Our teaching and clinic laboratories need a binocular bench microscope for slides in transmitted light, 40x to 1000x, with an LED lamp. It replaces worn-out instruments, whose spare objectives and eyepieces must still fit.

1. Volume: 2,000 a year.
2. It takes four infinity-corrected objectives at once (RMS thread, 20.32 mm x 0.706 mm, 45 mm from shoulder to specimen, made for a 180 mm tube lens) and eyepieces of 23.2 mm. Supply it with 4x, 10x, 40x dry and 100x oil objectives and 10x eyepieces.
3. Every point of a 76 x 26 x 1 mm slide can be brought under the objective, and found again to 0.2 mm.
4. The slide can be lowered at least 15 mm from focus. A focus change of 1 µm takes at least 1 mm of movement at the knob's rim. Focus does not drift.
5. Focusing up into a slide breaks neither slide nor objective.
6. Eye spacing 52 to 72 mm; correction of 5 dioptres either way on one eye; line of sight 25 to 40 degrees above horizontal. The eyepieces can be turned to any side of the bench.
7. Dimmable, even light that fills the aperture of every objective. The lit field and the aperture adjust separately. It takes 40 mm filter discs, and contrast sliders of 24 x 5 mm at the condenser.
8. At any setting, with the eyepieces forward: at most 450 mm deep, 320 mm wide and 440 mm high. Mass at most 7.5 kg.
9. It is carried with one hand; allow twice its weight. Allow also 100 N straight down on the head above the slide, and 10 N at the rim of any control held against its stop.
10. Mains 230 V, 50 Hz, by a lead with a C13 connector; earthed. Rooms of 5 to 40 °C. Surfaces are wiped with 70% ethanol.

---

**What the brief turns into**

At 100x, an eyepiece field of 20 mm shows 20 / 100 = 0.2 mm of the slide. So the slide needs a geared stage, and the nosepiece may have almost no play. The carrying load is 2 x 7.5 x 9.81 = 147 N. The rim load on a coarse knob of 32 mm radius is 320 N mm.

**Keeping lamp, slide and eye on one axis**

1. *One stand.* The lamp's collector, the nosepiece and the head sit on one aluminium die casting. A bolted base, column and arm would put joints between parts that must stay in line. A sand casting with 6 mm walls in place of 4 mm would make the base half as heavy again. The arm is an upside-down U, open below. Near x = 60 its side walls are 3.4 mm thick and 26 mm deep. With 100 N on the head they see 100 x 60 / (2 x 3.4 x 26² / 6) = 8 MPa, even without the roof.

2. *A hand under the arm.* An ABS cover closes the arm's open throat. Three ribs lead the hand's load to the roof. With 150 N over 80 x 70 mm, the 2 mm skin between ribs bends at about 2.5 MPa.

**Moving a slide by a micrometre**

3. *The stage moves, not the head.* If the nosepiece and head moved, the user's eyes would have to follow. The stage rides on two preloaded ball rails of size 9, 30 mm apart. A plain dovetail would be simpler, but it sticks and then jumps, which shows at 1 µm.

4. *Gearing.* A pinion of 24 teeth, module 0.4, moves the rack 30.2 mm a turn. Four stages of 12 to 50 teeth bring the fine knob to 0.1 mm a turn. Its rim is 48 mm across at its narrow end, so 1 µm takes 1.5 mm there. Three stages would give 0.42 mm a turn and under 0.4 mm at the rim, which misses the brief. The gears ride in the left coarse knob and its hub.

5. *Drift.* A wave washer, set to 40 N by a threaded ring, loads the coarse drive. With friction of 0.15 at radii of 9.3 and 19.4 mm it resists 0.15 x 40 x 28.7 = 172 N mm, or 36 N at the rack. When the fine drive meets a stop, this joint slips and spares the gears.

6. *Collision.* The stage stops 1 mm above focus. The 40x and 100x fronts can retreat 2 mm on springs. The 100x tip stands 0.18 mm off the cover glass, so it is pushed back 0.82 mm at most. The spring starts at 70,000 x 0.7⁴ / (8 x 15.3³ x 3) x 10 = 2 N.

**Finding a place on the slide**

7. *Stage.* Racks and two coaxial hanging knobs give 76 mm across, exactly the slide's length, and 54 mm fore and aft. V ways and a gib are set free of play by screws. Scales with verniers read 0.1 mm. The slide holder and its sprung finger are 1 mm thick like the slide, so objectives can be changed in focus.

**Four objectives, one centre**

8. *Nosepiece.* It leans to the rear, so idle objectives leave the front of the stage free. A turret on a plain stud with 0.02 mm of play would lose a tenth of the 100x field. Here a 60 N spring seats the turret on 18 balls at 31 mm radius, which centre it. A sideways 10 N at an objective's tip, 57 mm below, makes 570 N mm; lifting the turret off its balls takes 60 x 31 = 1,860 N mm. A leaf spring clicks into a notch for each objective.

**Two eyes and one image**

9. *Eye spacing.* Sliding tubes would each move 10 mm over the asked range. With 25 mm eyepieces that shifts focus by 10 x 1000 / 25² = 16 dioptres unless it is compensated. Housings that swing about the incoming beam keep the path constant. Arms of 39.5 mm, swung 37 to 72 degrees each side, give 48 to 75 mm.

10. *Dioptres and turning.* The left tube's thread moves 3.75 mm each way, or 3.75 x 1000 / 25² = 6 dioptres. The head sits on a ring dovetail and can be clamped facing any way.

**Light that fills the objective**

11. A bare diffused LED would not let field and aperture be set apart. So the collector images the LED on the aperture iris, and the condenser images a second iris on the slide. The LED takes at most 3.2 x 0.75 = 2.4 W.

**How the pieces are made at 2,000 a year**

- Stand, nose, head, prism housings and stage bracket: die-cast A380, machined and painted. They need draft, even walls and stock on their seats.
- Stage plates, focus guide and condenser carrier: milled 6061, anodised, with round inside corners.
- Barrels, lens cells and hubs: turned aluminium or brass, with fits cut in one chucking where possible.
- Pinions and racks: hobbed steel, stainless steel or brass, with room for the hob to run out.
- Knobs, grip rings and the throat cover: moulded ABS, cored to thin walls.
- Flat lids, holder, finger and chassis: laser-cut; the lids are then milled and threaded, the finger and chassis bent.

**Bought**

Lenses, prisms, irises, ball rails, balls, thrust bearing, LED, 5 V supply, potentiometer, fused inlet with switch, standard screws, pins and washers.

**Assembly**

1. Fit the focus guide with its rails and slide. The focus sleeve locates it; then shim and screw it.
2. Add the pinion, gear train, tension ring and knobs.
3. Fit the throat cover and the collector.
4. Wire the electrics on the chassis and screw it under the stand.
5. Mount the stage bracket, condenser and stage.
6. Screw on the nosepiece, then fit the objectives and slide holder.
7. Close and collimate the head, drop it in 3 mm off centre, push it under its lugs and clamp it.
8. Insert the eyepieces; test centring and earthing.

**Check against the brief**

1. Volume: the processes suit it; not costed.
2. Interfaces: met for four RMS threads, 45 mm, the 180 mm tube lens and 23.2 mm seats; open for the old instruments' spares. The ports are recessed, so a spare objective may be at most 24 mm across its shoulder. A spare eyepiece may reach at most 18 mm into its tube. The laboratories' spares must be measured against both limits before release. Image quality is to be tested. The field is not flattened, so its edge will be softer than its centre.
3. Whole slide: met across its width, with 1 mm to spare. Lengthwise, 76 mm of travel for 76 mm leaves nothing for tolerances, so the cross stop's groove must be lengthened before release. Finding a place again: the scales read 0.1 mm; play is to be tested.
4. Lowering: met, 17 mm for 15, while the condenser is within 5 mm of its working height; further down, it must be raised first. Beyond 22 - 15 = 7 mm down, the 15 mm is missed until then; the laboratories must be asked whether that will do. Fine focus: met, 1.5 mm per µm. Drift: to be tested.
5. Collision: the travel is safe at the top stop, where the 100x front uses 0.82 of its 2 mm; thin cover glasses are to be tested.
6. Spacing 48 to 75 mm for 52 to 72, 6 dioptres for 5, and 30 degrees for 25 to 40: met. Turning the head: an estimated 0.5 mm clears the stand, to be tested with castings at their limits; if they touch, the rear lid needs a deeper bevel.
7. Separate irises and filter: met, with two irises and a 40.5 mm seat for the disc. Dimming: open; the driver board's circuit isn't in the model yet and must be designed, then tested. The slider fits, but with about 2 mm of play to each side, so it is centred by eye until the slot gets the guides it needs. Evenness: to be tested. Filling every aperture: missed at 100x. The condenser reaches an estimated 1.0 with oil against 1.25, about 80%. I chose this to keep a simple two-lens condenser, but before release it must give way to one that reaches 1.25 with oil and still lights the 20 / 4 = 5 mm seen at 4x. The model still has the two-lens condenser.
8. Size: met, 398 x 280 x 395 mm over all travels with the eyepieces level; swinging one above the other adds at most about 20 mm, still within 450 x 320 x 440 mm. Mass: met, 6.3 kg for 7.5.
9. Arm and throat cover: low stress, as worked above; A380 yields at about 160 MPa and ABS at about 40. Last gear stage: with the wave washer at its tightest, 75 N, the drive slips at 0.15 x 75 x 28.7 = 323 N mm. Taken as 330 N mm at 10 mm radius, that is 33 N, and 33 / (3.2 x 0.4 x 0.3) = 86 MPa, in steel that yields above 300. Head, press fits and the other controls' stops: to be tested.
10. Mains inlet: met, a C14 for the C13 lead. Earthing: wired to the chassis, which a screw bonds to the stand; its resistance is to be tested. Temperature: 30 mm of ABS in the knobs grows 30 x 0.00008 x 35 = 0.08 mm, which the fine drive's spring washer takes up; the rest is to be tested. Ethanol: anodised and stainless surfaces are safe; paint and ABS are to be tested.

One more trade-off: stage and condenser each have full travel, but together they go down only 22 mm. A pin then meets the deck before the condenser reaches the collector.

design.py (build123d, millimetres) builds the pieces and their assembly, and ends with product, the parts list, where each made piece names the folder of its shop programs. Its other words: bodies: what moves as one, the first standing still; joins: how the copies of a body hold; joints: a tree, each at 0 in the pose drawn; after: joints that move first; flexible: thin and springy; stops: copies that meet at the end of a range; couples: gears, screws, belts and cables; followers: pushed along until they touch; springs: their two ends; order: each copy with the way it comes from, and how far; show: about six seconds of the product at work; along: threaded on before the wire is fixed; pushed: stays until it is moved on; bends: pressed aside as the other moves; yearly: how many are made in a year; spec: the ratings, loads, sizes and flows of such a product; harnesses: wires and cables with their ends, holds and runs, cut to length. Part 1 of 4:

FILE: design.py
"""Binocular compound microscope with infinity optics and LED Koehler light. The optical axis is z; the user sits at -x."""
from collections import namedtuple
from math import acos, asin, copysign, cos, degrees, pi, radians, sin, sqrt, tan

from build123d import *


# Main sizes
FOOT_H, SHEET, WALL = 4, 1.5, 4
EDGE_R, HALF_W, DRAFT = 1.8, 42.5, 0.0105  # the stand's edge radius, its half width at its foot, and its draft of 0.6 degrees
DECK_Z, LEDGE_Z, NOSE_Z, ARM_Z = 65, 168, 280, 286
STAGE_Z, STAGE_HALF, PARFOCAL = 185, 78, 45
FOCUS_X, FOCUS_Z = 142, 67
TURRET_TILT, PORT_REACH = 20, 60  # the objectives' axes meet PORT_REACH above their shoulders
APEX_Z = STAGE_Z + 1 + PARFOCAL + PORT_REACH
HINGE_Z, INCLINE, EYE_ARM, EYE_SWING = 306, 30, 39.5, 51.5
CARRIER_Z, LIFT_X, LIFT_Z = 127, 86, 125
DRIVE_X, DRIVE_Y = 45, -70
FOCUS_TRAVEL, LIFT_TRAVEL, FORE_TRAVEL, CROSS_TRAVEL = (-17, 1), (-18.5, 0.5), (-32, 22), (-71, 5)
EYE_TRAVEL = [round(degrees(asin(spacing / 2 / EYE_ARM)) - EYE_SWING, 1) for spacing in (48, 75)]
IRIS_SWING, FINGER_SWING = 30, 20
TENSION_TRAVEL = (-0.25, 0.25)  # between two stops: 6 to 75 N on the tension washer

# Gearing: a drive pinion moves its rack 30.2 a turn; four stages of 12 to 50 make that 0.1
MODULE, DRIVE_TEETH, SMALL_TEETH, WHEEL_TEETH, SHIFT, BACKLASH = 0.4, 24, 12, 50, 0.3, 0.04
PITCH_R, LAY_R = MODULE * DRIVE_TEETH / 2, MODULE * (SMALL_TEETH + WHEEL_TEETH) / 2
COARSE_PITCH = {2: 0.4, 2.5: 0.45, 3: 0.5, 4: 0.7, 5: 0.8, 6: 1}
PIN_HOLE, DOWEL_HOLE = 1.98, 2.98  # press fits for dowel pins of 2 and 3
FLANK, TICK_L, TICK_DEPTH = tan(radians(30)), 3, 0.15  # a dovetail's slope, and engraved ticks
RMS_D, RMS_PITCH = 20.32, 0.706  # RMS objective thread

UP, DOWN, BACK, FORE, LEFT, RIGHT = (0, 0, 1), (0, 0, -1), (1, 0, 0), (-1, 0, 0), (0, 1, 0), (0, -1, 0)
CUT, KEEP, SIDES = Mode.SUBTRACT, Mode.INTERSECT, (-1, 1)
Bore = namedtuple("Bore", "at way d depth kind pitch")


# Features
def facing(at, way):
    return Plane(at, z_dir=way).location


def polar(r, angle, *z):
    return (r * cos(radians(angle)), r * sin(radians(angle)), *z)


def mirrored(half):
    """An outline from its half on one side of the first axis."""
    return half + [(p[0], -p[1], *p[2:]) for p in half[::-1] if p[1]]


def oblong(u0, u1, v0, v1, r=0):
    return [(u0, v0, r), (u1, v0, r), (u1, v1, r), (u0, v1, r)]


def outline(points):
    """A sketch from corners (u, v) or (u, v, radius); a list among them is a spline on from the corner before."""
    with BuildSketch() as sketch:
        with BuildLine():
            last = points[0]
            for p in [*points[1:], points[0]]:
                run = p if isinstance(p, list) else [p]
                if run[-1][:2] != last[:2]:
                    (Spline if run is p else Line)(*[q[:2] for q in (last, *run)])
                last = run[-1]
        make_face()
        for u, v, *r in [p[-1] if isinstance(p, list) else p for p in points]:
            if any(r):
                fillet(sketch.vertices().sort_by_distance((u, v, 0))[0], r[0])
    return sketch.face()


def slab(points, start, end, plane=Plane.XY, mode=Mode.ADD, taper=0):
    face = outline(points)
    if taper:
        small = Face(face.outer_wire().offset_2d(-abs(end - start) * tan(radians(taper))))
        loft([plane.offset(start) * face, plane.offset(end) * small], ruled=True, mode=mode)
    else:
        extrude(plane.offset(start) * face, end - start, plane.z_dir, mode=mode)


def blend(lower, start, upper, end, plane=Plane.XY, mode=Mode.ADD):
    loft([plane.offset(start) * outline(lower), plane.offset(end) * outline(upper)], ruled=True, mode=mode)


def spin(profile, at=Pos(), mode=Mode.ADD):
    add(at * Solid.revolve(Plane.XZ * outline(profile), 360, Axis.Z), mode=mode)


def post(at, way, r0, r1, length, mode=Mode.ADD):
    spin([(0, 0), (r0, 0), (r1, length), (0, length)], facing(at, way), mode)


def lug(at, angle, r0, r1, length, mode=Mode.ADD):
    """A drafted screw boss along z that runs into the wall which lies toward angle."""
    root = Plane(Vector(at) + (0, 0, length), x_dir=polar(1, angle, 0), z_dir=(0, 0, -length))
    extrude(root * outline(oblong(-r1, 20, -r1, r1, r1 - 0.1)), abs(length), taper=degrees((r1 - r0) / abs(length)), mode=mode)


def bores(places, way, d, depth, kind="drill", pitch=0):
    """Holes of one size; kind is drill, flat, ream, tap, sink (90 degrees), mill or back (faced from behind)."""
    return [Bore(Vector(p), Vector(way).normalized(), d, depth, kind, pitch or COARSE_PITCH.get(d)) for p in places]


def along(place, z, sense, *size):
    """A hole on a place's own z axis."""
    return bores([(place * Pos(Z=z)).position], Plane(place).z_dir * sense, *size)


def level(points, z):
    return [(x, y, z) for x, y in points]


def drill(holes):
    tools = []
    for h in holes:
        plane = Plane(h.at, z_dir=h.way)
        tools.append(Solid.make_cone(h.d / 2, 0, h.d / 2, plane) if h.kind == "sink" else Solid.make_cylinder(h.d / 2, h.depth, plane))
        if h.kind == "tap":
            tools[-1] += Solid.make_cylinder(round(h.d - h.pitch, 2) / 2, h.depth + 2.5 * h.pitch, plane)
    for tool in tools:
        add(tool, mode=CUT)


def engrave(plane, places, length):
    """V ticks that start from places in a plane."""
    extrude([plane * Pos(at) * outline([polar(TICK_DEPTH, 90 * k) for k in range(4)]) for at in places], length, plane.z_dir, mode=CUT)


def turned(profile, holes=()):
    with BuildPart() as piece:
        spin(profile)
        drill(holes)
    return piece.part


def plate(points, thickness, holes=()):
    with BuildPart() as piece:
        slab(points, 0, thickness)
        drill(holes)
    return piece.part


def strip(section, length, holes):
    """A drawn section along x, centred."""
    with BuildPart() as piece:
        slab(section, -length / 2, length / 2, Plane.YZ)
        drill(holes)
    return piece.part


def steps(start, *lengths):
    """One side of a turned profile: from z = start, each (diameter, z where it ends)."""
    ends = [start] + [z for d, z in lengths]
    return [(d / 2, z) for (d, z1), z0 in zip(lengths, ends) for z in (z0, z1)]


def hollow(outer, inner=None):
    return outer + (inner or [(0, outer[0][1]), (0, outer[-1][1])])[::-1]


def ring(outer, inner, start, end):
    return hollow(steps(start, (outer, end)), steps(start, (inner, end)))


def tip_d(count, shift=0):
    return MODULE * (count + 2 + 2 * shift)


def geared(profile, count, start, end, shift=0):
    """A turned blank with involute teeth from start to end; a tooth points along +x."""
    pressure, pitch_r = radians(20), MODULE * count / 2
    base, root, tip = pitch_r * cos(pressure), pitch_r + MODULE * (shift - 1.25), tip_d(count, shift) / 2 + 0.03
    involute = lambda a: tan(a) - a
    tooth = (MODULE * (pi / 2 + 2 * shift * tan(pressure)) - BACKLASH) / (2 * pitch_r) + involute(pressure)
    flank = [polar(r, degrees(pi / count - tooth + involute(acos(min(base / r, 1))))) for r in (root, (root + tip) / 2, tip)]
    with BuildSketch() as gap:
        with BuildLine():
            a, b = [ThreePointArc(*[(x, s * y) for x, y in flank]) for s in SIDES]
            Line(a @ 0, b @ 0)
            Polyline(a @ 1, (tip + 0.3, 0), b @ 1)
        make_face()
    with BuildPart() as gear:
        spin(profile)
        with BuildSketch(Plane.XY.offset(start)):
            with PolarLocations(0, count, 180 / count):
                add(gap.sketch)
        extrude(amount=end - start, dir=UP, mode=CUT)
    return gear.part


def rack(start, end, back, width, holes):
    """Along x, its pitch line on y = 0 and its teeth toward +y; a gap lies at x = 0."""
    pitch = pi * MODULE
    half = lambda y: pitch / 4 + BACKLASH / 2 + y * tan(radians(20))
    with BuildPart() as bar:
        slab(oblong(start, end, -back, MODULE), 0, width)
        with BuildSketch():
            with Locations(*[(k * pitch, 0) for k in range(round(start / pitch), round(end / pitch) + 1)]):
                Polygon(*[(s * half(y * MODULE), y * MODULE) for s, y in ((-1, -1.25), (1, -1.25), (1, 1.1), (-1, 1.1))], align=None)
        extrude(amount=width, mode=CUT)
        drill(holes)
    return bar.part


def fluted(profile, count, width, depth, foot, tip, holes=()):
    """A moulded knob or ring with round flutes from (r, z) foot out through the small end at tip."""
    r = (width**2 / 4 + depth**2) / (2 * depth)
    a, b = Vector(foot[0] + r - depth, 0, foot[1]), Vector(tip[0] + r - depth, 0, tip[1])
    with BuildPart() as knob:
        spin(profile)
        with PolarLocations(0, count, 180 / count):
            add(Solid.make_cylinder(r, (b - a).length + 1, Plane(a, z_dir=b - a)), mode=CUT)
        drill(holes)
    return knob.part


# Stand: a die casting, cored from below and, by a slide, from the front
def half_width(z):
    return HALF_W - DRAFT * (z - FOOT_H)


BACK_LINE = [(222, 55), (217.5, 120), (213.5, 152), (207, 188)]
CROWN = [(201, 184), (177, 217.5), (154, 240.5), (124, 260), (95, 271.5), (60, 279.5), (26, 283), (-4, 284), (-30, 283.5), (-48, 282)]
THROAT = [(0, 263), (33, 260.5), (60, 253.5), (84.5, 241), (110, 219.5), (128.5, 194), (138, 168)]
SHOULDER = [(140, 108, 14), (106, 90, 30), (100, 60.5, 9), (-51.5, 40, 32), (-54, FOOT_H)]
STAND_SIDE = [(212, FOOT_H), (205.5, 176), CROWN, (-47.8, 264, 9), (-30, 263.7), THROAT, *SHOULDER]
WING_X, WING = 198, [(85.5, FOOT_H), (84, 50), (79.5, 88), (70, 125), (59, 152), (51, 170), (45, 178.5), (37, 184)]
WING_ROOM = [(81.5, 0), (80, 50), (75.5, 87.5), (66, 124), (55.3, 151), (50, 165)]
ROOM_SIDE = [(220.1, 0), [(218, 55), (213.5, 120), (209.5, 151.5), (206.5, 165)], (144, 165), (143, 106, 14), (109, 88, 28), (103, 57, 9),
             (-47.7, 36.5, 28), (-50.3, 0)]
COLUMN_X, COLUMN_HALF, CEILING_Z = 96, 38, 165
FOOT_PLAN, FOOT_HOLES = oblong(-11, 11, -11, 11, 2), bores([(0, 0, 0)], UP, 7, FOOT_H)
FEET = [(x, s * y) for x, y in ((-40, 27.5), (209, 71)) for s in SIDES]
FLOOR_BOSSES, BOND_AT = FEET + [(48, s * 34.5) for s in SIDES], (20, 33.5)
NOSE_SCREWS, GUIDE_SCREWS, COVER_SCREWS = [polar(27.5, 45 + 90 * k) for k in range(4)], [(146, -15), (146, 15)], [(110, -8), (110, 8)]
INSERT_X, INSERT_TOP, INSERT_SCREWS = (147, 179), 40, [(141.5, 15.5), (184.5, 15.5)]
CLAMP_Z, COLLECTOR_Z, SPOT_FACE = 283, 64.5, 0.3
SOCKET_R, SOCKET_SHIFT = 17, 3  # the head's dovetail drops in off centre, and the clamp screw pushes it under two lugs
UNDER_DECK, COLLECTOR_SCREWS = 59, [polar(22, 120 * k) for k in range(3)]
STAND_HOLES = [
    *bores([(0, -SOCKET_SHIFT, ARM_Z)], DOWN, 42.4, 7.5, "mill"), *bores([(0, 10, ARM_Z)], DOWN, 24, 7.5, "mill"), *bores([(0, 0, NOSE_Z)], DOWN, 64, 2, "back"),
    *bores(level(NOSE_SCREWS, ARM_Z), DOWN, 6, 3.2, "flat"), *bores(level(NOSE_SCREWS, ARM_Z), DOWN, 3.4, 7),
    *bores([(0, 0, UNDER_DECK)], UP, 36, 7, "mill"), *bores([(0, 0, COLLECTOR_Z)], UP, 52, 2, "back"), *bores(level(COLLECTOR_SCREWS, UNDER_DECK), UP, 3.4, 7),
    *bores(level(FLOOR_BOSSES, FOOT_H + SHEET), UP, 3, 8, "tap"), *bores([(*BOND_AT, FOOT_H + SHEET)], UP, 4, 9, "tap"),
    *bores(level(GUIDE_SCREWS, CEILING_Z), UP, 14, SPOT_FACE, "flat"), *bores(level(GUIDE_SCREWS, CEILING_Z), UP, 4.5, 4), *bores(level(COVER_SCREWS, CEILING_Z), UP, 3, 3.5, "tap"),
    *bores([(FOCUS_X, -HALF_W, FOCUS_Z)], LEFT, 16, 2 * HALF_W, "ream"),
    *bores([(0, -40, CLAMP_Z - 1)], LEFT, 7.5, 1.6, "flat"), *bores([(0, -40, CLAMP_Z)], LEFT, 4.6, 8.5, "flat"), *bores([(0, -31.5, CLAMP_Z)], LEFT, 3, 7.5, "tap"),
    *[h for x, z in INSERT_SCREWS for d, kind in ((5.6, "sink"), (2.9, "drill")) for h in bores([(x, -half_width(z), z)], LEFT, d, 4, kind)]]


def plinth(nose, half, back):
    """The deck in plan: round in front, and widening to the rear for the slide's draft."""
    return mirrored([(-nose, half - DRAFT * nose, half - 1.5), (back, half + DRAFT * back)])


def wings(edge):
    return [edge[0], edge[1:], (-edge[-1][0], edge[-1][1]), [(-y, z) for y, z in edge[-2::-1]]]


def tapered(half0, z0, half1, z1, r=0):
    return [(-half0, z0), (half0, z0), (half1, z1, r), (-half1, z1, r)]


def stand_room():
    with BuildPart() as room:
        slab(wings(WING_ROOM), 190, 230, Plane.YZ)
        slab([(WING_X + 3.5, 0), (230, 0), (230, 170), (WING_X + 5.7, 170)], -90, 90, Plane.XZ, KEEP)
        slab(tapered(half_width(0) - WALL, 0, half_width(170) - WALL, 170), -60, 230, Plane.YZ)
        slab(ROOM_SIDE, -90, 90, Plane.XZ, KEEP)
        blend(plinth(36, 34.5, 120), 30, plinth(34, 33.8, 120), UNDER_DECK)
        blend(oblong(COLUMN_X + 3, 150, -34.8, 34.8), 50, oblong(COLUMN_X + 4.3, 150, -33.5, 33.5), CEILING_Z)
        for at in level(FLOOR_BOSSES, FOOT_H + SHEET):
            lug(at, 180 if at[0] < 0 else copysign(90, at[1]), 3, 4.6, CEILING_Z, CUT)
        lug((*BOND_AT, FOOT_H + SHEET), 90, 4, 4.6, UNDER_DECK, CUT)
        for s in SIDES:
            blend(oblong(203.7, 206.5, s * 39, s * 49.5), CEILING_Z - 1, oblong(204, 206.2, s * 39.3, s * 43), 175)
    return room.part


def arm_channel():
    with BuildPart() as channel:
        blend(tapered(38.8, 160, 37.5, 285), -60, tapered(35.7, 160, 34.4, 285), 210, Plane.YZ)
        slab([(-60, LEDGE_Z - 2), (205, LEDGE_Z + 0.8), [(198, 182.5), (174.5, 215.5), (152, 238), (122.5, 257.2), (94, 268.5), (60, 276.3), (32, 279.1)], (-60, 280.1)],
             -45, 45, Plane.XZ, KEEP)
    return channel.part


def stand_outside():
    side_edges = lambda piece, y: [e for e in piece.edges() if abs(e.center().Y) > y and e.center().Z > FOOT_H + 1]
    with BuildPart() as wing:
        slab(wings(WING), 190, 230, Plane.YZ)
        slab([(224, FOOT_H), BACK_LINE, (WING_X + 2, BACK_LINE[-1][1]), (WING_X, FOOT_H)], -90, 90, Plane.XZ, KEEP)
        fillet(side_edges(wing, 50), EDGE_R)
    with BuildPart() as body:
        slab(tapered(HALF_W, FOOT_H, half_width(290), 290), -60, 230, Plane.YZ)
        slab(STAND_SIDE, -90, 90, Plane.XZ, KEEP)
        fillet(side_edges(body, 30), EDGE_R)
        add(wing.part)
        for s in SIDES:  # coves where the wings leave the column
            cove = lambda x, y, r: [(x + 1, s * (y - 1)), (x - r - 1, s * (y - 0.2)), (x, s * y, r), (x + 0.2, s * (y + r + 1))]
            blend(cove(WING_X, HALF_W, 7), FOOT_H, cove(WING_X + 1.85, half_width(174), 4), 174)
    return body.part


def make_stand(holes=STAND_HOLES):
    with BuildPart() as column:
        slab(mirrored([(COLUMN_X, COLUMN_HALF + 0.2, 3), (150, COLUMN_HALF + 0.8)]), 50, LEDGE_Z + 2)
        slab([(90, LEDGE_Z - 0.45), (155, LEDGE_Z + 0.25), (155, 180), (90, 180)], -45, 45, Plane.XZ, CUT)
    with BuildPart() as stand:
        add(stand_outside())
        blend(plinth(45, 40, 110), 30, plinth(37.5, 37, 110), DECK_Z + 2)
        slab([(-50, DECK_Z - 50 * DRAFT), (COLUMN_X + 4, DECK_Z + 100 * DRAFT), (COLUMN_X + 4, 70), (-50, 70)], -45, 45, Plane.XZ, CUT)
        add(column.part)
        post((0, 0, NOSE_Z + 1), UP, 32.2, 32, ARM_Z - NOSE_Z - 1)
        add(stand_room(), mode=CUT)
        add(arm_channel(), mode=CUT)
        slab(oblong(-22, 22, 67.5, 162, 2), COLUMN_X - 1, COLUMN_X + 5, Plane.YZ, CUT, 2)  # window for the stage bracket
        for s in SIDES:  # the vent, with a bridge that bears the lift's stop pin
            slab(oblong(68, 84, s * 13 - 9, s * 13 + 9, 7), 58, 68, mode=CUT, taper=2)
        for x0, x1, top in ((65, 95, 18), (*INSERT_X, INSERT_TOP)):  # notches for the dimmer wheel and the insert
            slab([(x0 - 0.2, FOOT_H), (x1 + 0.2, FOOT_H), (x1 - 0.2, top, 1), (x0 + 0.2, top, 1)], 38, 45, Plane.XZ, CUT)
        slab(tapered(28, FOOT_H, 27.3, 45, 2), 215, 230, Plane.YZ, CUT)  # notch for the mains inlet
        if holes:
            post((0, 0, ARM_Z), DOWN, SOCKET_R, SOCKET_R + 6.5 * FLANK, 6.5, CUT)  # undercuts the lugs
        drill(holes)
    return stand.part


# Covers
COVER_FACE = [(52.7, 270.5), (83.2, 249.8, 3), (85, 240.5), [(108, 219), (126, 194), (134.6, LEDGE_Z + 2.45)]]
COVER_SOLE = [(104, LEDGE_Z - 0.25), (137, LEDGE_Z + 0.1)]
COVER_HOLES = bores(level(COVER_SCREWS, LEDGE_Z - 0.25), UP, 3.4, 3)
COVER_MIDDLE = [(52.7, NOSE_Z), (52.7, 271.5), (83.5, 250), (86, 241), [(108.8, 219.7), (127, 194.5), (135.5, LEDGE_Z + 2)], (135.5, NOSE_Z)]
COVER_RIBS, RIB_PLANE = (-24, 0, 24), Plane((0, 0, 0), x_dir=LEFT, z_dir=(10, 0, 7))  # they lead a carrying hand's load into the arm's roof


def make_throat_cover(holes=COVER_HOLES):
    with BuildPart() as ribs:
        for y in COVER_RIBS:
            blend(oblong(y - 1, y + 1, 50, 210), 198, oblong(y - 0.35, y + 0.35, 50, 210), 256, RIB_PLANE)
        slab(COVER_MIDDLE, -30, 30, Plane.XZ, KEEP)
        add(Pos(Z=-0.2) * arm_channel(), mode=KEEP)
    with BuildPart() as cover:
        slab([*COVER_SOLE, [(127.8, 195), (109.5, 220.4), (86.8, 241.7)], (85, 251, 5), (52.7, 272.8), *COVER_FACE, (104, LEDGE_Z + 2.12)], -40, 40, Plane.XZ)
        blend(mirrored([(50, 36.9), (140, 35.9)]), 165, mirrored([(50, 35.8), (140, 34.8)]), 275, mode=KEEP)
        for s in SIDES:
            slab(oblong(100, 134, s * 14, s * 42, 2), 160, LEDGE_Z + 2.5, mode=CUT)
        add(ribs.part)
        drill(holes)
    return cover.part


INSERT_HOLES = bores([(x - sum(INSERT_X) / 2, z - FOOT_H, -WALL) for x, z in INSERT_SCREWS], DOWN, 2.5, 6.2, "tap")


def make_side_insert(holes=INSERT_HOLES):
    half = (INSERT_X[1] - INSERT_X[0]) / 2
    with BuildPart() as insert:
        slab(tapered(half - 0.1, 0, half - 0.5, INSERT_TOP - FOOT_H - 0.3, 1), -WALL, 0, taper=1)
        slab(oblong(-half - 10, half + 10, 4, 21, 2), -WALL, -WALL - 3, taper=1)  # ears behind the wall
        for h in INSERT_HOLES:
            spin([(0.8, 0), (3.2, 0), (3, h.depth), (0.95, h.depth)], facing(h.at, h.way))
            post(h.at, h.way, 0.85, 1, h.depth, CUT)
        slab(oblong(-half + 2, half - 2, 2, 23), -WALL - 3.1, -2.6, mode=CUT, taper=1)
        for s in SIDES:
            slab(oblong(s * 12.4, s * 13.9, 13.5, 17), 0, -1, mode=CUT)  # pry slots
        drill(holes)
    return insert.part


GRILLE_T = 0.8


def make_grille():
    with BuildPart() as grille:
        with BuildSketch():
            SlotOverall(54, 23, rotation=90)
            with GridLocations(4, 1, 4, 1):
                SlotOverall(36, 1.8, rotation=90, mode=CUT)
        extrude(amount=GRILLE_T)
    return grille.part


# Focus: a slide with a rack, on two preloaded miniature ball guides of size 9
SLIDE_X, GUIDE_X, GUIDE_BACK, GUIDE_HALF, GUIDE_FOOT, SLIDE_HALF, SLIDE_ENDS = -39.5, -15.8, 12, 21, -30, 26.5, (-6, 97)  # from the focus shaft
BRACKET_SCREWS, BRACKET_DOWELS = [(s * 11, z) for s in SIDES for z in (108, 152)], (113, 152)
FOCUS_RACK_SCREWS = (38, 54)
GUIDE_SHIM = 1  # picked to fill the gap that is left when the sleeve has located the guide
GUIDE_TOP = CEILING_Z + SPOT_FACE - GUIDE_SHIM - FOCUS_Z
RAIL_L, RUNNER_H, RUNNER_SINK = 70, 10, 4.2
RAIL_SECTION = [(y, z) for z, y in mirrored([(0, 4.5), (2.9, 4.5), (3.8, 3.7), (4.4, 3.7), (5.2, 4.5), (6.5, 4.5)])]
RAIL_SCREWS, RUNNER_SCREWS = [(x, 0) for x in (-30, -10, 10, 30)], [(x, y) for x in (-8, 8) for y in (-7.5, 7.5)]
RAILS, RUNNERS = [[Plane((GUIDE_X, s * 15, z), x_dir=UP, z_dir=FORE).location for s in SIDES] for z in (55, 63)]
SLIDE_BACK, RIB_X = GUIDE_X - RUNNER_H, GUIDE_X - 0.2
SLIDE_RIB = [(y, z, *r) for z, y, *r in mirrored([(SLIDE_ENDS[0], 12), (4, 12), (4, 4, 7.1), (SLIDE_ENDS[1], 4)])]  # bears the rack; its foot meets the stop
RACK_CHANNEL, GUIDE_WAIST = (GUIDE_X, -3, -5, 5), (-1, GUIDE_BACK, 12, GUIDE_TOP - 15)  # the guide is full depth only at its sleeve and screws
FOCUS_STOP = (GUIDE_X, 9, SLIDE_ENDS[0] + FOCUS_TRAVEL[0] - 2.75)
GUIDE_HOLES = [*bores([(0, -GUIDE_HALF, 0)], LEFT, 16, 2 * GUIDE_HALF, "ream"), *bores([(x - FOCUS_X, y, GUIDE_TOP) for x, y in GUIDE_SCREWS], DOWN, 4, 11, "tap"),
               *bores([(0, -14, GUIDE_FOOT)], UP, 4, 23, "tap"), *bores([FOCUS_STOP] + [(rail * Pos(p)).position for rail in RAILS for p in RAIL_SCREWS], BACK, 3, 8.5, "tap")]
SLIDE_HOLES = [*bores([(SLIDE_X, y, z - FOCUS_Z) for y, z in BRACKET_SCREWS], BACK, 4, 9.5, "tap"), *bores([(SLIDE_X, 0, z - FOCUS_Z) for z in BRACKET_DOWELS], BACK, 3.02, 7.5, "ream"),
               *[h for size in ((6, 8.5, "flat"), (3.4, RIB_X - SLIDE_X)) for h in bores([(SLIDE_X, 0, z) for z in FOCUS_RACK_SCREWS], BACK, *size)],
               *[h for size in ((6, RUNNER_SINK, "flat"), (3.4, SLIDE_BACK - SLIDE_X)) for runner in RUNNERS for p in RUNNER_SCREWS for h in along(runner * Pos(p), GUIDE_X - SLIDE_X, -1, *size)]]
FOCUS_RACK_BACK = -PITCH_R - RIB_X
FOCUS_RACK = (-6, 60, FOCUS_RACK_BACK, 8, bores([(z, -FOCUS_RACK_BACK, 4) for z in FOCUS_RACK_SCREWS], LEFT, 3, 6.5, "tap"))


def make_focus_guide():
    with BuildPart() as guide:
        slab(oblong(GUIDE_X, GUIDE_BACK, -GUIDE_HALF, GUIDE_HALF), GUIDE_FOOT, GUIDE_TOP)
        slab(oblong(*RACK_CHANNEL), GUIDE_FOOT, GUIDE_TOP, mode=CUT)
        slab(oblong(*GUIDE_WAIST), -GUIDE_HALF, GUIDE_HALF, Plane.XZ, CUT)
        drill(GUIDE_HOLES)
    return guide.part


def make_focus_slide():
    with BuildPart() as slide:
        slab(oblong(SLIDE_X, SLIDE_BACK, -SLIDE_HALF, SLIDE_HALF), *SLIDE_ENDS)
        slab(SLIDE_RIB, SLIDE_BACK, RIB_X, Plane.YZ)
        drill(SLIDE_HOLES)
    return slide.part


# Coaxial focus drive, along z from the stand's middle; the reduction gears ride in the left coarse knob
HUB_Z, KNOB_Z, KNOB_END, FINE_END = 63, 54.5, 78, 92
HUB_SCREWS = [polar(18.5, 60 + 120 * k) for k in range(3)]
LAY_ANGLES, WHEEL_Z = (120, 0), (68.1, 65.7, 63.3, 51.4)
HUB_TAPS = bores(level(HUB_SCREWS, HUB_Z), DOWN, 3, 12, "tap")
SLEEVE = hollow(steps(-54, (15, -45), (13.6, -43), (15.97, 43), (13.6, 45), (15, 50.5)), steps(-54, (6.1, -5.3), (11, 50.5)))
SLEEVE_CUTS = [(-9, -3, -5, 5), (-9, -6.3, -61.5, -51.5)]  # window for the rack, and flat for the keyed washer
KEYED_Z, KEYED_T = 52.5, 1  # this washer keeps the knob from dragging the tension ring round
RING_Z = 43 - TENSION_TRAVEL[0]
THRUST_COLLAR = ring(46, 15, 43, 51)  # run tight on the sleeve's shoulder
JOURNAL_D, JOURNAL_Z = 2.83, 61  # the fine shaft runs in a reamed land in each hub, beyond the link shaft's seat
LINK_END = JOURNAL_Z - 0.7
GEAR_CARRIER = hollow(steps(51, (46, HUB_Z)), steps(51, (31.4, 55), (5.97, JOURNAL_Z), (JOURNAL_D, HUB_Z)))
GEAR_CARRIER_HOLES = HUB_TAPS + bores([polar(LAY_R, a, HUB_Z) for a in LAY_ANGLES], DOWN, 4.1, 8, "ream")
HUB_RIM, HUB_FLOOR = KEYED_Z + KEYED_T + TENSION_TRAVEL[1], 54.5  # the rim stops the keyed washer before the tension washer takes a set
KNOB_HUB = hollow(steps(HUB_RIM, (26, HUB_FLOOR), (46, HUB_Z)), steps(HUB_RIM, (22.6, HUB_FLOOR), (6.02, JOURNAL_Z), (JOURNAL_D, HUB_Z)))
KNOB_HUB_HOLES = HUB_TAPS + bores([(23, 0, 58.7)], FORE, 4, 21, "tap")
SMALL_D, DRIVE_D, WHEEL_D, ARBOR_D = tip_d(SMALL_TEETH, SHIFT), tip_d(DRIVE_TEETH), tip_d(WHEEL_TEETH, -SHIFT), 4.03
GEARS = {  # blank, teeth, their two ends, profile shift
    "Focus pinion": (hollow(steps(-5, (DRIVE_D, 5), (8.4, 19), (10.95, 51.4), (8.05, 54.7)), steps(-5, (6.1, 54.7))), DRIVE_TEETH, -5, 5),
    "Output wheel": (ring(WHEEL_D, 8, 0, 3.2), WHEEL_TEETH, 0, 3.2, -SHIFT),
    "Reduction wheel": (ring(WHEEL_D, 4, 0, 2), WHEEL_TEETH, 0, 2, -SHIFT),
    "Input pinion": (hollow(steps(67.9, (SMALL_D, 70.6), (4, 75.3)), steps(67.9, (2.48, 75.3))), SMALL_TEETH, 67.9, 70.6, SHIFT),
    "First lay pinion": (hollow(steps(55, (ARBOR_D, 63.1), (SMALL_D, 68.1), (ARBOR_D, 75.3))), SMALL_TEETH, 63.1, 68.1, SHIFT),
    "Middle pinion": (hollow(steps(63.1, (SMALL_D, 65.7), (ARBOR_D, 67.7)), steps(63.1, (2.87, 67.7))), SMALL_TEETH, 63.1, 65.7, SHIFT),
    "Last lay pinion": (hollow(steps(51.3, (SMALL_D, 54.9), (ARBOR_D, 65.3))), SMALL_TEETH, 51.3, 54.9, SHIFT),
    "Lift pinion": (hollow(steps(-30, (14, -27), (10.95, -19), (8.4, -5), (DRIVE_D, 5), (7.95, 58))), DRIVE_TEETH, -5, 5),
    "Fore pinion": (hollow(steps(-81, (7.95, -20.2), (DRIVE_D, -17)), steps(-81, (4.1, -17))), DRIVE_TEETH, -20.2, -17),
    "Cross pinion": (hollow(steps(-13.5, (5.8, -7.6), (DRIVE_D, -4.3)), steps(-13.5, (3.98, -4.3))), DRIVE_TEETH, -7.6, -4.3)}
RODS = {  # ground; the input pinion is pressed up to the fine shaft's shoulder, and the cross shaft has the groove of a DIN 6799 clip
    "Link shaft": ring(6, 3.1, -LINK_END, LINK_END), "Fine shaft": hollow(steps(-87, (2.47, -75), (2.8, 67.9), (2.5, 70.9), (2.47, 87))),
    "Cross shaft": hollow(steps(-98, (4, -16.7), (3.2, -15.9), (4, -4.3))), "Guide rod": ring(6, 0, 0, 79)}


def make_focus_sleeve():
    with BuildPart() as sleeve:
        spin(SLEEVE)
        for cut in SLEEVE_CUTS:
            slab(oblong(*cut), -9, 9, Plane.XZ, CUT)
    return sleeve.part


def make_keyed_washer():
    with BuildPart() as washer:
        spin(ring(26, 15.3, 0, KEYED_T))
        slab(oblong(-9, SLEEVE_CUTS[1][1] - 0.15, -5, 5), 0, KEYED_T)
    return washer.part


def make_tension_ring():
    return fluted([(7.5, RING_Z), (10.3, RING_Z), (10.5, 50.6, 1), (33, 51, 1), (33.2, RING_Z), (35.7, RING_Z), (35.3, 53.5, 0.8), (13.3, 53.5), (13.3, KEYED_Z), (7.5, KEYED_Z)],
                  72, 1.6, 0.4, (35.7, 44.4), (35.3, 53.5))


def make_coarse_knob():
    with BuildPart() as knob:
        add(fluted([(1.4, 75.5), (26.7, 75.5, 1), (29.3, KNOB_Z), (32, KNOB_Z), (29, KNOB_END, 2), (1.4, KNOB_END)], 24, 4.5, 0.7, (31.5, 58.5), (29, KNOB_END)))
        for at in level(HUB_SCREWS, HUB_Z):
            post(at, UP, 3.3, 3.5, 13)
            post(at, UP, 1.85, 1.65, KNOB_END - HUB_Z, CUT)
    return knob.part


FINE_Z = KNOB_END + 0.5
INSERTS = {"Fine": (9, 2.5, 0, 7), "Stage": (10, 7.91, 0, 14), "Cross": (7, 3.97, 0, 12)}  # knurled brass hubs: outside, bore, ends
KNOB_BORES = {name + " knob": bores([(0, 0, z)], UP, round(INSERTS[name][0] - 0.08, 2), depth, "ream") for name, z, depth in (("Fine", FINE_Z, 7.1), ("Stage", 0, 30), ("Cross", 0, 22))}
FINE_SCREW_Z = 3.5  # a set screw holds each fine knob, so that its drag can be set and the drive opened
FINE_INSERT_HOLES = bores([(0, -4.5, FINE_SCREW_Z)], LEFT, 3, 4, "tap")
KNOB_BORES["Fine knob"] += bores([(0, -25, FINE_Z + FINE_SCREW_Z)], LEFT, 3.2, 21)


def make_fine_knob(holes=KNOB_BORES["Fine knob"]):
    z, roof = FINE_Z, FINE_END - 2.5
    return turned([(4.43, z), (6.1, z), (6.3, roof, 0.6), (21.7, roof, 1), (22.6, z), (25, z), (24, FINE_END, 2), (0, FINE_END), (0, roof), (4.32, roof)], holes)


def hanging_knob(r, length, hub, count, plain, holes):
    return fluted([(hub - 2.5, 0), (r, 0), (r - 0.5, length, 0.8), (r - 2.4, length), (r - 2.7, 2.5, 0.6), (hub + 0.3, 2.5, 0.6), (hub, length - 4), (hub - 2.2, length - 4)],
                  count, 2.6, 0.6, (r - 0.5 * plain / length, plain), (r - 0.5, length), holes)


def make_stage_knob(holes=KNOB_BORES["Stage knob"]):
    return hanging_knob(13.2, 30, 7, 16, 10, holes)


def make_cross_knob(holes=KNOB_BORES["Cross knob"]):
    return hanging_knob(10.5, 22, 5.5, 14, 5, holes)


# Stage bracket: a die-cast box, open to the front, that holds the condenser's two guide rods
PLATE_Z, WAY_Z = -16.5, -10.5  # the lower plate's faces, from the stage's top
BRACKET_TOP, BRACKET_FOOT, BRACKET_HALF, BRACKET_BACK = STAGE_Z + PLATE_Z, 89, 28.5, FOCUS_X + SLIDE_X
BRACKET_FRONT = [(41, 175), (41, 143), [(52, 132), (60, 115), (62, 96)], (61, 95), (61, 80)]
GUIDE_RODS, PLATE_SCREWS = [(67, -17), (67, 17)], [(47, -18), (47, 18), (62, -8), (62, 8)]
BRACKET_HOLES = [
    *bores(level(GUIDE_RODS, BRACKET_TOP) + level(GUIDE_RODS, BRACKET_FOOT + 6.5), DOWN, 6, 7, "ream"),
    *bores(level(PLATE_SCREWS, BRACKET_TOP), DOWN, 4, 6, "tap"), *bores([(61, y, 92) for x, y in GUIDE_RODS], BACK, 2, 4, "tap"),
    *bores([(BRACKET_BACK, y, z) for y, z in BRACKET_SCREWS], FORE, 4.5, 5), *bores([(BRACKET_BACK, 0, z) for z in BRACKET_DOWELS], FORE, DOWEL_HOLE, 5, "ream"),
    *[h for size in ((15, 1.5, "flat"), (11, 5, "ream"), (8, 2 * BRACKET_HALF, "ream")) for h in bores([(LIFT_X, -BRACKET_HALF, LIFT_Z)], LEFT, *size)],
    *bores([(LIFT_X, BRACKET_HALF, LIFT_Z)], RIGHT, 15, 0.8, "flat")]


def bracket_room():
    with BuildPart() as room:
        blend(oblong(-25.3, 25.3, 94.5, 163.5, 2), 40, oblong(-24.5, 24.5, 95.2, 162.8, 2), 92.5, Plane.YZ)
        slab(oblong(-16.5, 16.5, 102, 157.5, 2), 92, BRACKET_BACK - 4, Plane.YZ, taper=3)
        slab(mirrored([(55, 9), (72, 8.5, 2), (72, 2.2), (80, 2, 1.5)]), 85, 97)
    return room.part


def make_stage_bracket(holes=BRACKET_HOLES, top=Plane.XY.offset(BRACKET_TOP)):
    with BuildPart() as bracket:
        blend(oblong(-BRACKET_HALF, BRACKET_HALF, BRACKET_FOOT - 0.3, 175, 2), 40, oblong(0.6 - BRACKET_HALF, BRACKET_HALF - 0.6, BRACKET_FOOT + 0.3, 175, 2), COLUMN_X - 0.7, Plane.YZ)
        slab(oblong(-20, 20, 98.5, 160.5, 3), 94, BRACKET_BACK, Plane.YZ, taper=2)  # pad that reaches the focus slide
        slab([*BRACKET_FRONT, (30, 80), (30, 175)], -30, 30, Plane.XZ, CUT)
        split(bisect_by=top, keep=Keep.BOTTOM)
        add(bracket_room(), mode=CUT)
        drill(holes)
    return bracket.part


STAGE_PLAN = mirrored([(-62, 0, 900), (-58, STAGE_HALF, 7), (71, STAGE_HALF)])
LOWER_HALF, VEE_Y, VEE_Z, ROOF_Z = 54.7, 52.5, -13.5, WAY_Z + 0.2  # the lower plate's edges have V grooves; the upper plate stands clear of it
LOWER_PLAN = mirrored([(-61.5, 0, 900), (-59, LOWER_HALF), (70, LOWER_HALF)])
STEP_X, STEP_Z, UPPER_Z = 45, -4, -16
WAY_L, WAY_BACK, WAY_TOP, WAY_SCREWS, WAY_SETS = 104, 63, -11, [(x, 59) for x in (-41, 0, 41)], (-30, 30)  # two set screws push the left way in
WAY = ([(y, VEE_Z + z) for y, z in mirrored([(VEE_Y + 0.6, 0.6), (VEE_Y + 2.5, 2.5), (WAY_BACK, 2.5)])], WAY_L,
       [h for size in ((6, 3.2, "flat"), (3.4, 5)) for h in bores(level(WAY_SCREWS, UPPER_Z), UP, *size)])
CROSS_X, NECK, GIB_T, GIB_Y, GIB_Z, GIB_TIP, GIB_SCREWS = 62.5, 6, 1.2, -33, -5.9, 67.7, (-34, 0, 34)  # the gib lies where the carriage never leaves
CROSS_WAY, CROSS_GROOVE, CROSS_CHANNEL = (CROSS_X, NECK, STEP_Z, -7.5), (CROSS_X + 0.65, NECK + 1.3, STEP_Z, -7.8), (48.7, 55.7, -7.8, 0)
GIB = ([(CROSS_X + NECK / 2 + t + (STEP_Z - z) * FLANK, z) for t, z in ((0, -4.1), (0, -7.8), (GIB_T, -7.8), (GIB_T, -4.1))], 80,
       bores([(x, GIB_TIP + 1, GIB_Z) for x in GIB_SCREWS], RIGHT, 2.1, 1, "flat"))
LIGHT_SLOT, SLOT_CHAMFER = oblong(-39, 42, -15, 15, 14.9), 0.6  # the chamfer lets the finger's tip ride out of the slot
NOSE_ROOM, NOSE_ROOM_Z = oblong(-39, 49, -15, 15, 14.9), -2  # for the condenser
STAGE_POCKETS, SKIN_Z = [oblong(-44, 41, s * 19, s * 42, 10.5) for s in SIDES], -3  # lighten the stage
VERNIER_X, CROSS_VERNIER_Y, CROSS_TICK_L = -19, 17, 2  # the cross scale is read in the holder's cut-out
VERNIER_SCREWS, VERNIER_TICKS = [(VERNIER_X + 4 * s, 46) for s in SIDES], [0.9 * k for k in range(-5, 6)]
STAGE_TICKS, CROSS_TICKS = range(VERNIER_X - 27, VERNIER_X + 38), range(CROSS_VERNIER_Y - 76, CROSS_VERNIER_Y + 11)
FORE_STOP, CROSS_STOP, FORE_SLOT_Z, CROSS_SLOT_Z = (0, 47), (CROSS_X, 40), -8, -9.3  # stop screws, whose tips run in grooves
FORE_SLOT = oblong(-FORE_TRAVEL[1] - 1.5, -FORE_TRAVEL[0] + 1.5, FORE_STOP[1] - 2, FORE_STOP[1] + 2, 1.6)
CROSS_SLOT = oblong(CROSS_STOP[0] - 2, CROSS_STOP[0] + 2, CROSS_STOP[1] + CROSS_TRAVEL[0] - 1.5, CROSS_STOP[1] + CROSS_TRAVEL[1] + 1.5, 1.6)
BLOCK_EARS, FORE_RACK_SCREWS, CROSS_RACK_SCREWS = [(-14, 0), (14, 0)], [(18, -46.5), (64, -46.5)], [(53, -8), (53, 45)]
BLOCK_SCREWS = [(DRIVE_X + x, DRIVE_Y) for x, y in BLOCK_EARS]
# The cross knob's drag: a spring pinches a plate between a washer and a clip on the shaft; the drive block clamps the plate
BRAKE_Z, BRAKE_T, BRAKE_SPRING = UPPER_Z - 0.1, 1, {"wire": 1, "outer": 8, "active_coils": 3, "free_length": 10.6, "fitted_length": 7}
BRAKE_PLATE = (oblong(-18, 18, -4.2, 4.2, 3), BRAKE_T, bores(level(BLOCK_EARS, 0), UP, 3.4, BRAKE_T) + bores([(0, 0, 0)], UP, 4.3, BRAKE_T))
THUMB_SCREWS, END_SCREWS = [(CROSS_X, -4), (CROSS_X, 60)], [(-59.35, -49, -13.5), (58, -STAGE_HALF, -2)]
UPPER_HOLES = [*bores([(DRIVE_X, DRIVE_Y, UPPER_Z)], UP, 11, 12.5, "flat"), *bores(level(BLOCK_SCREWS, BRAKE_Z + BRAKE_T), UP, 3, 4.9, "tap"),
               *bores([(x, s * y, WAY_TOP) for x, y in WAY_SCREWS for s in SIDES], UP, 3, 5.5, "tap"), *bores([(x, STAGE_HALF, VEE_Z) for x in WAY_SETS], RIGHT, 3, 15, "tap"),
               *bores([(STAGE_PLAN[2][0], GIB_Y + y, GIB_Z) for y in GIB_SCREWS], FORE, 2, 3.8, "tap")]
LOWER_HOLES = [*bores([(0, 0, WAY_Z)], DOWN, 42, 6, "mill"), *bores(level(PLATE_SCREWS, WAY_Z), DOWN, 9.4, 0, "sink"), *bores(level(PLATE_SCREWS, WAY_Z), DOWN, 4.5, 6),
               *bores(level([*FORE_RACK_SCREWS, FORE_STOP], PLATE_Z), UP, 3, 6, "tap"), *bores(level(VERNIER_SCREWS, PLATE_Z), UP, 2, 6, "tap"),
               *bores([END_SCREWS[0]], BACK, 2, 5, "tap")]
CARRIAGE_X, CARRIAGE_TOP = STEP_X + 0.3, 0.1
CARRIAGE_HOLES = [*bores(level([*THUMB_SCREWS, CROSS_STOP], CARRIAGE_TOP), DOWN, 3, 8, "tap"), *bores(level(CROSS_RACK_SCREWS, CARRIAGE_TOP), DOWN, 4.2, 2.2, "flat"),
                  *bores(level(CROSS_RACK_SCREWS, CARRIAGE_TOP), DOWN, 2.4, 4.2), *bores([END_SCREWS[1]], LEFT, 2, 5, "tap")]
FORE_RACK = (-25, 36, 23, 3, bores([(DRIVE_X - x, DRIVE_Y + PITCH_R - y, 3) for x, y in FORE_RACK_SCREWS], DOWN, 3.4, 3))
CROSS_RACK = (-8, 120, 5.6, 3.5, bores([(y - DRIVE_Y, DRIVE_X + PITCH_R - x, 3.5) for x, y in CROSS_RACK_SCREWS], DOWN, 2, 3.5, "tap"))


def dovetail(middle, neck, face, floor):
    """The section of a 60 degree dovetail that widens from its neck at face to floor."""
    wide = neck / 2 + abs(floor - face) * FLANK
    return [(middle - neck / 2, face), (middle + neck / 2, face), (middle + wide, floor), (middle - wide, floor)]


def make_upper_plate():
    with BuildPart() as stage:
        slab(STAGE_PLAN, UPPER_Z, 0)
        slab(LIGHT_SLOT, UPPER_Z, 0, mode=CUT)
        chamfer(stage.faces().sort_by(Axis.Z)[-1].inner_wires()[0].edges(), SLOT_CHAMFER)
        slab(NOSE_ROOM, UPPER_Z, NOSE_ROOM_Z, mode=CUT)
        for pocket in STAGE_POCKETS:
            slab(pocket, UPPER_Z, SKIN_Z, mode=CUT)
        slab(oblong(STEP_X, 80, STEP_Z, 1), -80, 80, Plane.XZ, CUT)
        slab(oblong(*CROSS_CHANNEL), -80, 80, Plane.XZ, CUT)
        slab(dovetail(*CROSS_GROOVE), -80, 80, Plane.XZ, CUT)
        slab(oblong(-70, 80, -LOWER_HALF - 0.3, LOWER_HALF + 0.3), UPPER_Z, ROOF_Z, mode=CUT)
        slab(oblong(-WAY_L / 2 - 3.5, WAY_L / 2 + 3.5, -WAY_BACK, WAY_BACK + 0.3, 3.1), UPPER_Z, WAY_TOP, mode=CUT)
        slab(oblong(DRIVE_X - 18.3, DRIVE_X + 18.3, DRIVE_Y - 4.5, DRIVE_Y + 4.5, 3.1), UPPER_Z, BRAKE_Z + BRAKE_T, mode=CUT)
        slab(FORE_SLOT, ROOF_Z, FORE_SLOT_Z, mode=CUT)
        slab(CROSS_SLOT, CROSS_SLOT_Z, STEP_Z, mode=CUT)
        engrave(Plane.XZ.offset(-STAGE_HALF), [(x, 0) for x in STAGE_TICKS], TICK_L)
        engrave(Plane.YZ.offset(STEP_X), [(y, 0) for y in CROSS_TICKS], -CROSS_TICK_L)
        drill(UPPER_HOLES)
    return stage.part


def make_lower_plate():
    with BuildPart() as lower:
        slab(LOWER_PLAN, PLATE_Z, WAY_Z)
        for s in SIDES:
            slab([(s * y, VEE_Z + z) for y, z in mirrored([(VEE_Y, 0), (VEE_Y + 3, 3)])], -70, 80, Plane.YZ, CUT)
        drill(LOWER_HOLES)
    return lower.part


def make_carriage():
    with BuildPart() as carriage:
        slab(oblong(CARRIAGE_X, 73.5, -STAGE_HALF, STAGE_HALF), STEP_Z, CARRIAGE_TOP)
        slab(dovetail(*CROSS_WAY), -STAGE_HALF, STAGE_HALF, Plane.XZ)
        engrave(Plane.YZ.offset(CARRIAGE_X), [(CROSS_VERNIER_Y + y, CARRIAGE_TOP) for y in VERNIER_TICKS], TICK_L)
        drill(CARRIAGE_HOLES)
    return carriage.part


BLOCK_EAR_Z, BLOCK_SINK, RACK_WAY_Z, RACK_WAY = -24, 1, -20.2, oblong(-20, 20, 3.8, 9)
BLOCK_HOLES = [*bores([(0, 0, BRAKE_Z)], DOWN, 11, 11, "ream"), *bores(level(BLOCK_EARS, BRAKE_Z), DOWN, 3.4, 8), *bores(level(BLOCK_EARS, BLOCK_EAR_Z), UP, 6, BLOCK_SINK, "flat")]
DRIVE_COLUMN = hollow(steps(-50.4, (13, -27), (11.03, -20.2)), steps(-50.4, (8, -20.2)))


def make_drive_block():
    with BuildPart() as block:
        slab(oblong(-18, 18, -8, 8), BLOCK_EAR_Z, BRAKE_Z)
        slab(oblong(-10, 10, -8, 8), -27, BLOCK_EAR_Z)
        slab(RACK_WAY, RACK_WAY_Z, UPPER_Z, mode=CUT)
        drill(BLOCK_HOLES)
    return block.part


VERNIER_HALF, VERNIER_T, VERNIER_Y = 8, 2.5, (42, STAGE_HALF + 0.3, STAGE_HALF + 9)
VERNIER_HOLES = bores([(x - VERNIER_X, y, PLATE_Z) for x, y in VERNIER_SCREWS], DOWN, 2.4, VERNIER_T)


def make_vernier():
    (foot, leg, end), t = VERNIER_Y, VERNIER_T
    with BuildPart() as vernier:
        slab([(foot, PLATE_Z), (leg + 1.5, PLATE_Z, 3.1), (leg + 1.5, -7, 3.1), (leg, -3), (leg, 0), (end, 0), (end, -2), (leg + 1.5 + t, -2, 3.1), (leg + 1.5 + t, PLATE_Z - t, 3), (foot, PLATE_Z - t)],
             -VERNIER_HALF, VERNIER_HALF, Plane.YZ)
        engrave(Plane.XZ.offset(-leg), [(x, 0) for x in VERNIER_TICKS], -TICK_L)
        drill(VERNIER_HOLES)
    return vernier.part


# Slide holder: its corner takes a slide of 76 x 26 x 1, whose far corner the sprung finger meets at 45 degrees
# Holder and finger are as thin as the slide, and the pivot stands outside the objectives' sweep, so the turret turns in focus at any place of the stage
PIVOT, HOLDER_T, FINGER_T, FINGER_SLIT = (64, 107), 1, 1, 3.2
HOLDER_PLAN = [(73, -13, 2), (73, 116, 9), (48, 116, 6), (48, 92, 10), (31, 68, 3), (31, 36, 1), (50, 28, 3), (50, 6, 3), (31, 1, 1), (31, -5), (-19, -5, 2), (-19, -11, 3), (-6, -16, 8), (4, -13, 8)]
FINGER_PIN = (PIVOT[0] + 6.5, PIVOT[1])
HOLDER_HOLES = [*bores(level(THUMB_SCREWS, 0), UP, 3.4, HOLDER_T), *bores([(*PIVOT, 0)], UP, 2.2, HOLDER_T), *bores([(*FINGER_PIN, 0)], UP, PIN_HOLE, HOLDER_T, "ream")]
THUMB_SCREW = hollow(steps(-7, (3, -1), (2.3, 0), (5, 2.5), (8, 8)))
COIL_R, COIL_PITCH, COILS, WIRE_D, WIRE_BEND, WIRE_LEG, PRELOAD = 4.7, 1, 3, 0.9, 1.1, 2, 48

FINGER_PLAN = [(-29, 8, 1.5), (-29, 4, 1.5), (-8, 4), (-8, 2.5), [(-22, -2.5), (-40, -12.5), (-58, -27), (-72, -44), (-79, -59, 1.5)], (-74, -63, 1.5),
               [(-67.5, -51.5), (-57, -38.5), (-43, -25.5), (-26.5, -14), (-9, -7.5)], (2, -9, 5), (8, -4, 2),
               (8, -1), (5.2, -1), polar(5.4, 10), polar(5.3, FINGER_SWING + 10.9), polar(8.5, FINGER_SWING + 6.8), (4, 8, 3)]
FINGER_HOLES = bores([(0, 0, FINGER_T)], DOWN, 6.1, 1) + bores([(-COIL_R, WIRE_BEND, FINGER_T)], DOWN, 1.1, 1)
JOGGLE, LEVER_BEND, BEND_R = (-17, -25, HOLDER_T), (-12, 20), 4  # the joggle's two ends and drop; where the lever turns up, and its angle


def make_finger():
    (x0, x1, drop), (x2, angle) = JOGGLE, LEVER_BEND
    lag, lead, rise = FINGER_T * drop / (x0 - x1) / 2, FINGER_T * tan(radians(angle / 2)), 30 * tan(radians(angle))
    with BuildPart() as finger:
        slab([(10, 0), (x0, 0, BEND_R), (x1, -drop, BEND_R + FINGER_T), (-85, -drop), (-85, FINGER_T - drop), (x1 - lag, FINGER_T - drop, BEND_R),
              (x0 - lag, FINGER_T, BEND_R + FINGER_T), (10, FINGER_T)], -FINGER_SLIT, 70, Plane.XZ)
        slab([(10, 0), (x2, 0, BEND_R + FINGER_T), (x2 - 30, rise), (x2 - 30 + lead, rise + FINGER_T), (x2 + lead, FINGER_T, BEND_R), (10, FINGER_T)], -10, -FINGER_SLIT, Plane.XZ)
        slab(FINGER_PLAN, -5, 15, mode=KEEP)
        drill(FINGER_HOLES)
    return finger.part


def make_finger_spring():
    height = COILS * COIL_PITCH
    with BuildPart() as spring:
        spin(ring(2 * COIL_R + WIRE_D, 2 * COIL_R - WIRE_D, -WIRE_D / 2, height + WIRE_D / 2))
        for s, z in ((-1, 0), (1, height)):  # the ends turn along the axis, into the finger and the cap
            with BuildLine() as leg:
                FilletPolyline((-COIL_R, s * 0.2, z), (-COIL_R, -s * WIRE_BEND, z), (-COIL_R, -s * WIRE_BEND, z + s * WIRE_LEG), radius=WIRE_BEND)
            sweep(Face(Wire.make_circle(WIRE_D / 2 - 0.01, Plane(leg.line @ 0, z_dir=leg.line % 0))), leg.line)
    return spring.part


CAP_SKIRT, CAP_ROOF, CAP_H = FINGER_T + 0.08, 6, 7.5
FINGER_CAP = [(1.2, 0), (2.9, 0), (3.02, CAP_ROOF), (7.7, CAP_ROOF), (7.8, CAP_SKIRT), (9, CAP_SKIRT), (9, 2.3), (8.85, CAP_H, 0.8), (2.6, CAP_H), (1.2, CAP_H - 1.4)]


def make_finger_cap():
    with BuildPart() as cap:
        spin(FINGER_CAP)
        for s in SIDES:  # two ribs key it to the stop pin
            blend(oblong(5.6, 8, s * 1.08, s * 2.2), CAP_SKIRT, oblong(5.5, 8, s * 1, s * 2.3), CAP_ROOF)
        drill(bores([(-COIL_R, -WIRE_BEND, CAP_H)], DOWN, 1.1, 2))
    return cap.part


# Condenser carrier, from its top face; the centring screws sit in its rim and not in bosses
FORK_T, RISER, RISER_H, CENTRING_Z, CENTRING_ANGLES = 8, (61, 74, -23, 23), 20, -4, (120, 240, 60)  # the third screw clamps the centred condenser
FORK_PLAN = mirrored([(-30, 30, 1), (-11, 41, 6), (18, 38, 40), (45, 23, 20), (RISER[1], 23)])
TOE_X, TOE_H, LIFT_RACK_SCREWS = -22, 3, (4, 15)
KEY_AT = (31, 8)  # a dowel keeps the condenser from turning
PLUNGER_R = 23.85  # lets the condenser be centred by 0.85 each way
CARRIER_HOLES = [*bores([(0, 0, 0)], DOWN, 50, FORK_T, "mill"), *bores(level(GUIDE_RODS, RISER_H), DOWN, 8, FORK_T + RISER_H, "ream"),
                 *[h for a in CENTRING_ANGLES for h in bores([polar(42, a, CENTRING_Z)], polar(-1, a, 0), 4, 18, "tap")], *bores([(*KEY_AT, 0)], DOWN, DOWEL_HOLE, FORK_T, "ream"),
                 *bores([(RISER[1], 0, CENTRING_Z)], FORE, 5.3, 34), *bores([(40, 0, CENTRING_Z)], FORE, 5, 16, "tap"),
                 *bores([(RISER[1], 0, z) for z in LIFT_RACK_SCREWS], FORE, 2.4, 13)]
LIFT_RACK_BACK = LIFT_X - PITCH_R - RISER[1]
# Stage and lift together go down 22 at most: then a pin under the rack stands on the deck, with the condenser 1 above the collector
LIFT_STOP, LIFT_STOP_L, LIFT_STOP_IN = (-11.45, -4.2, 4), 30, 5
LIFT_RACK = (LIFT_STOP[0], 37.45, LIFT_RACK_BACK, 8,
             bores([(z + CARRIER_Z - LIFT_Z, -LIFT_RACK_BACK, 4) for z in LIFT_RACK_SCREWS], LEFT, 2, 4, "tap") + bores([LIFT_STOP], BACK, DOWEL_HOLE, LIFT_STOP_IN + 0.5, "ream"))
LIFT_COLLAR, COLLAR_HOLES = ring(16, 8, 28.3, 40.3), bores([(-8, 0, 34)], BACK, 3, 4.5, "tap")
ROD_BUSH = hollow(steps(-FORK_T - 1, (9.5, -FORK_T), (8.03, RISER_H)), steps(-FORK_T - 1, (6.1, RISER_H)))
CENTRING_SCREW = hollow([(0.5, 22.5), *steps(24, (4, 43), (3, 44.5), (8, 55.5))])


def make_carrier():
    with BuildPart() as carrier:
        slab(FORK_PLAN, -FORK_T - TOE_H, 0)
        slab(oblong(TOE_X, 80, -45, 45), -FORK_T - TOE_H, -FORK_T, mode=CUT)
        slab(oblong(*RISER), 0, RISER_H)
        slab(oblong(-40, 0, -23.3, 23.3), -FORK_T - TOE_H, 0, mode=CUT)
        drill(CARRIER_HOLES)
    return carrier.part


# Condenser and collector: each is a cup that holds an iris, a ring that works the iris's lever, and a spigot screwed in
# Koehler light: the collector images the LED in the aperture iris, at the focus of the f 15 condenser, and that images the field iris on the slide
IRIS_D, IRIS_T, CUP_D, CONDENSER_H, COLLECTOR_H, FLANGE_T = 50, 5, 66.6, 12, 18.5, 2
FIELD_IRIS_Z, APERTURE_IRIS_Z, RIM_GAP = 8, 1, 0.2  # each cup's rim stands clear of the flange, so that the iris is clamped
SKIRT_Z, SPIGOT_Z = FLANGE_T + RIM_GAP - CONDENSER_H, FIELD_IRIS_Z + IRIS_T - COLLECTOR_H
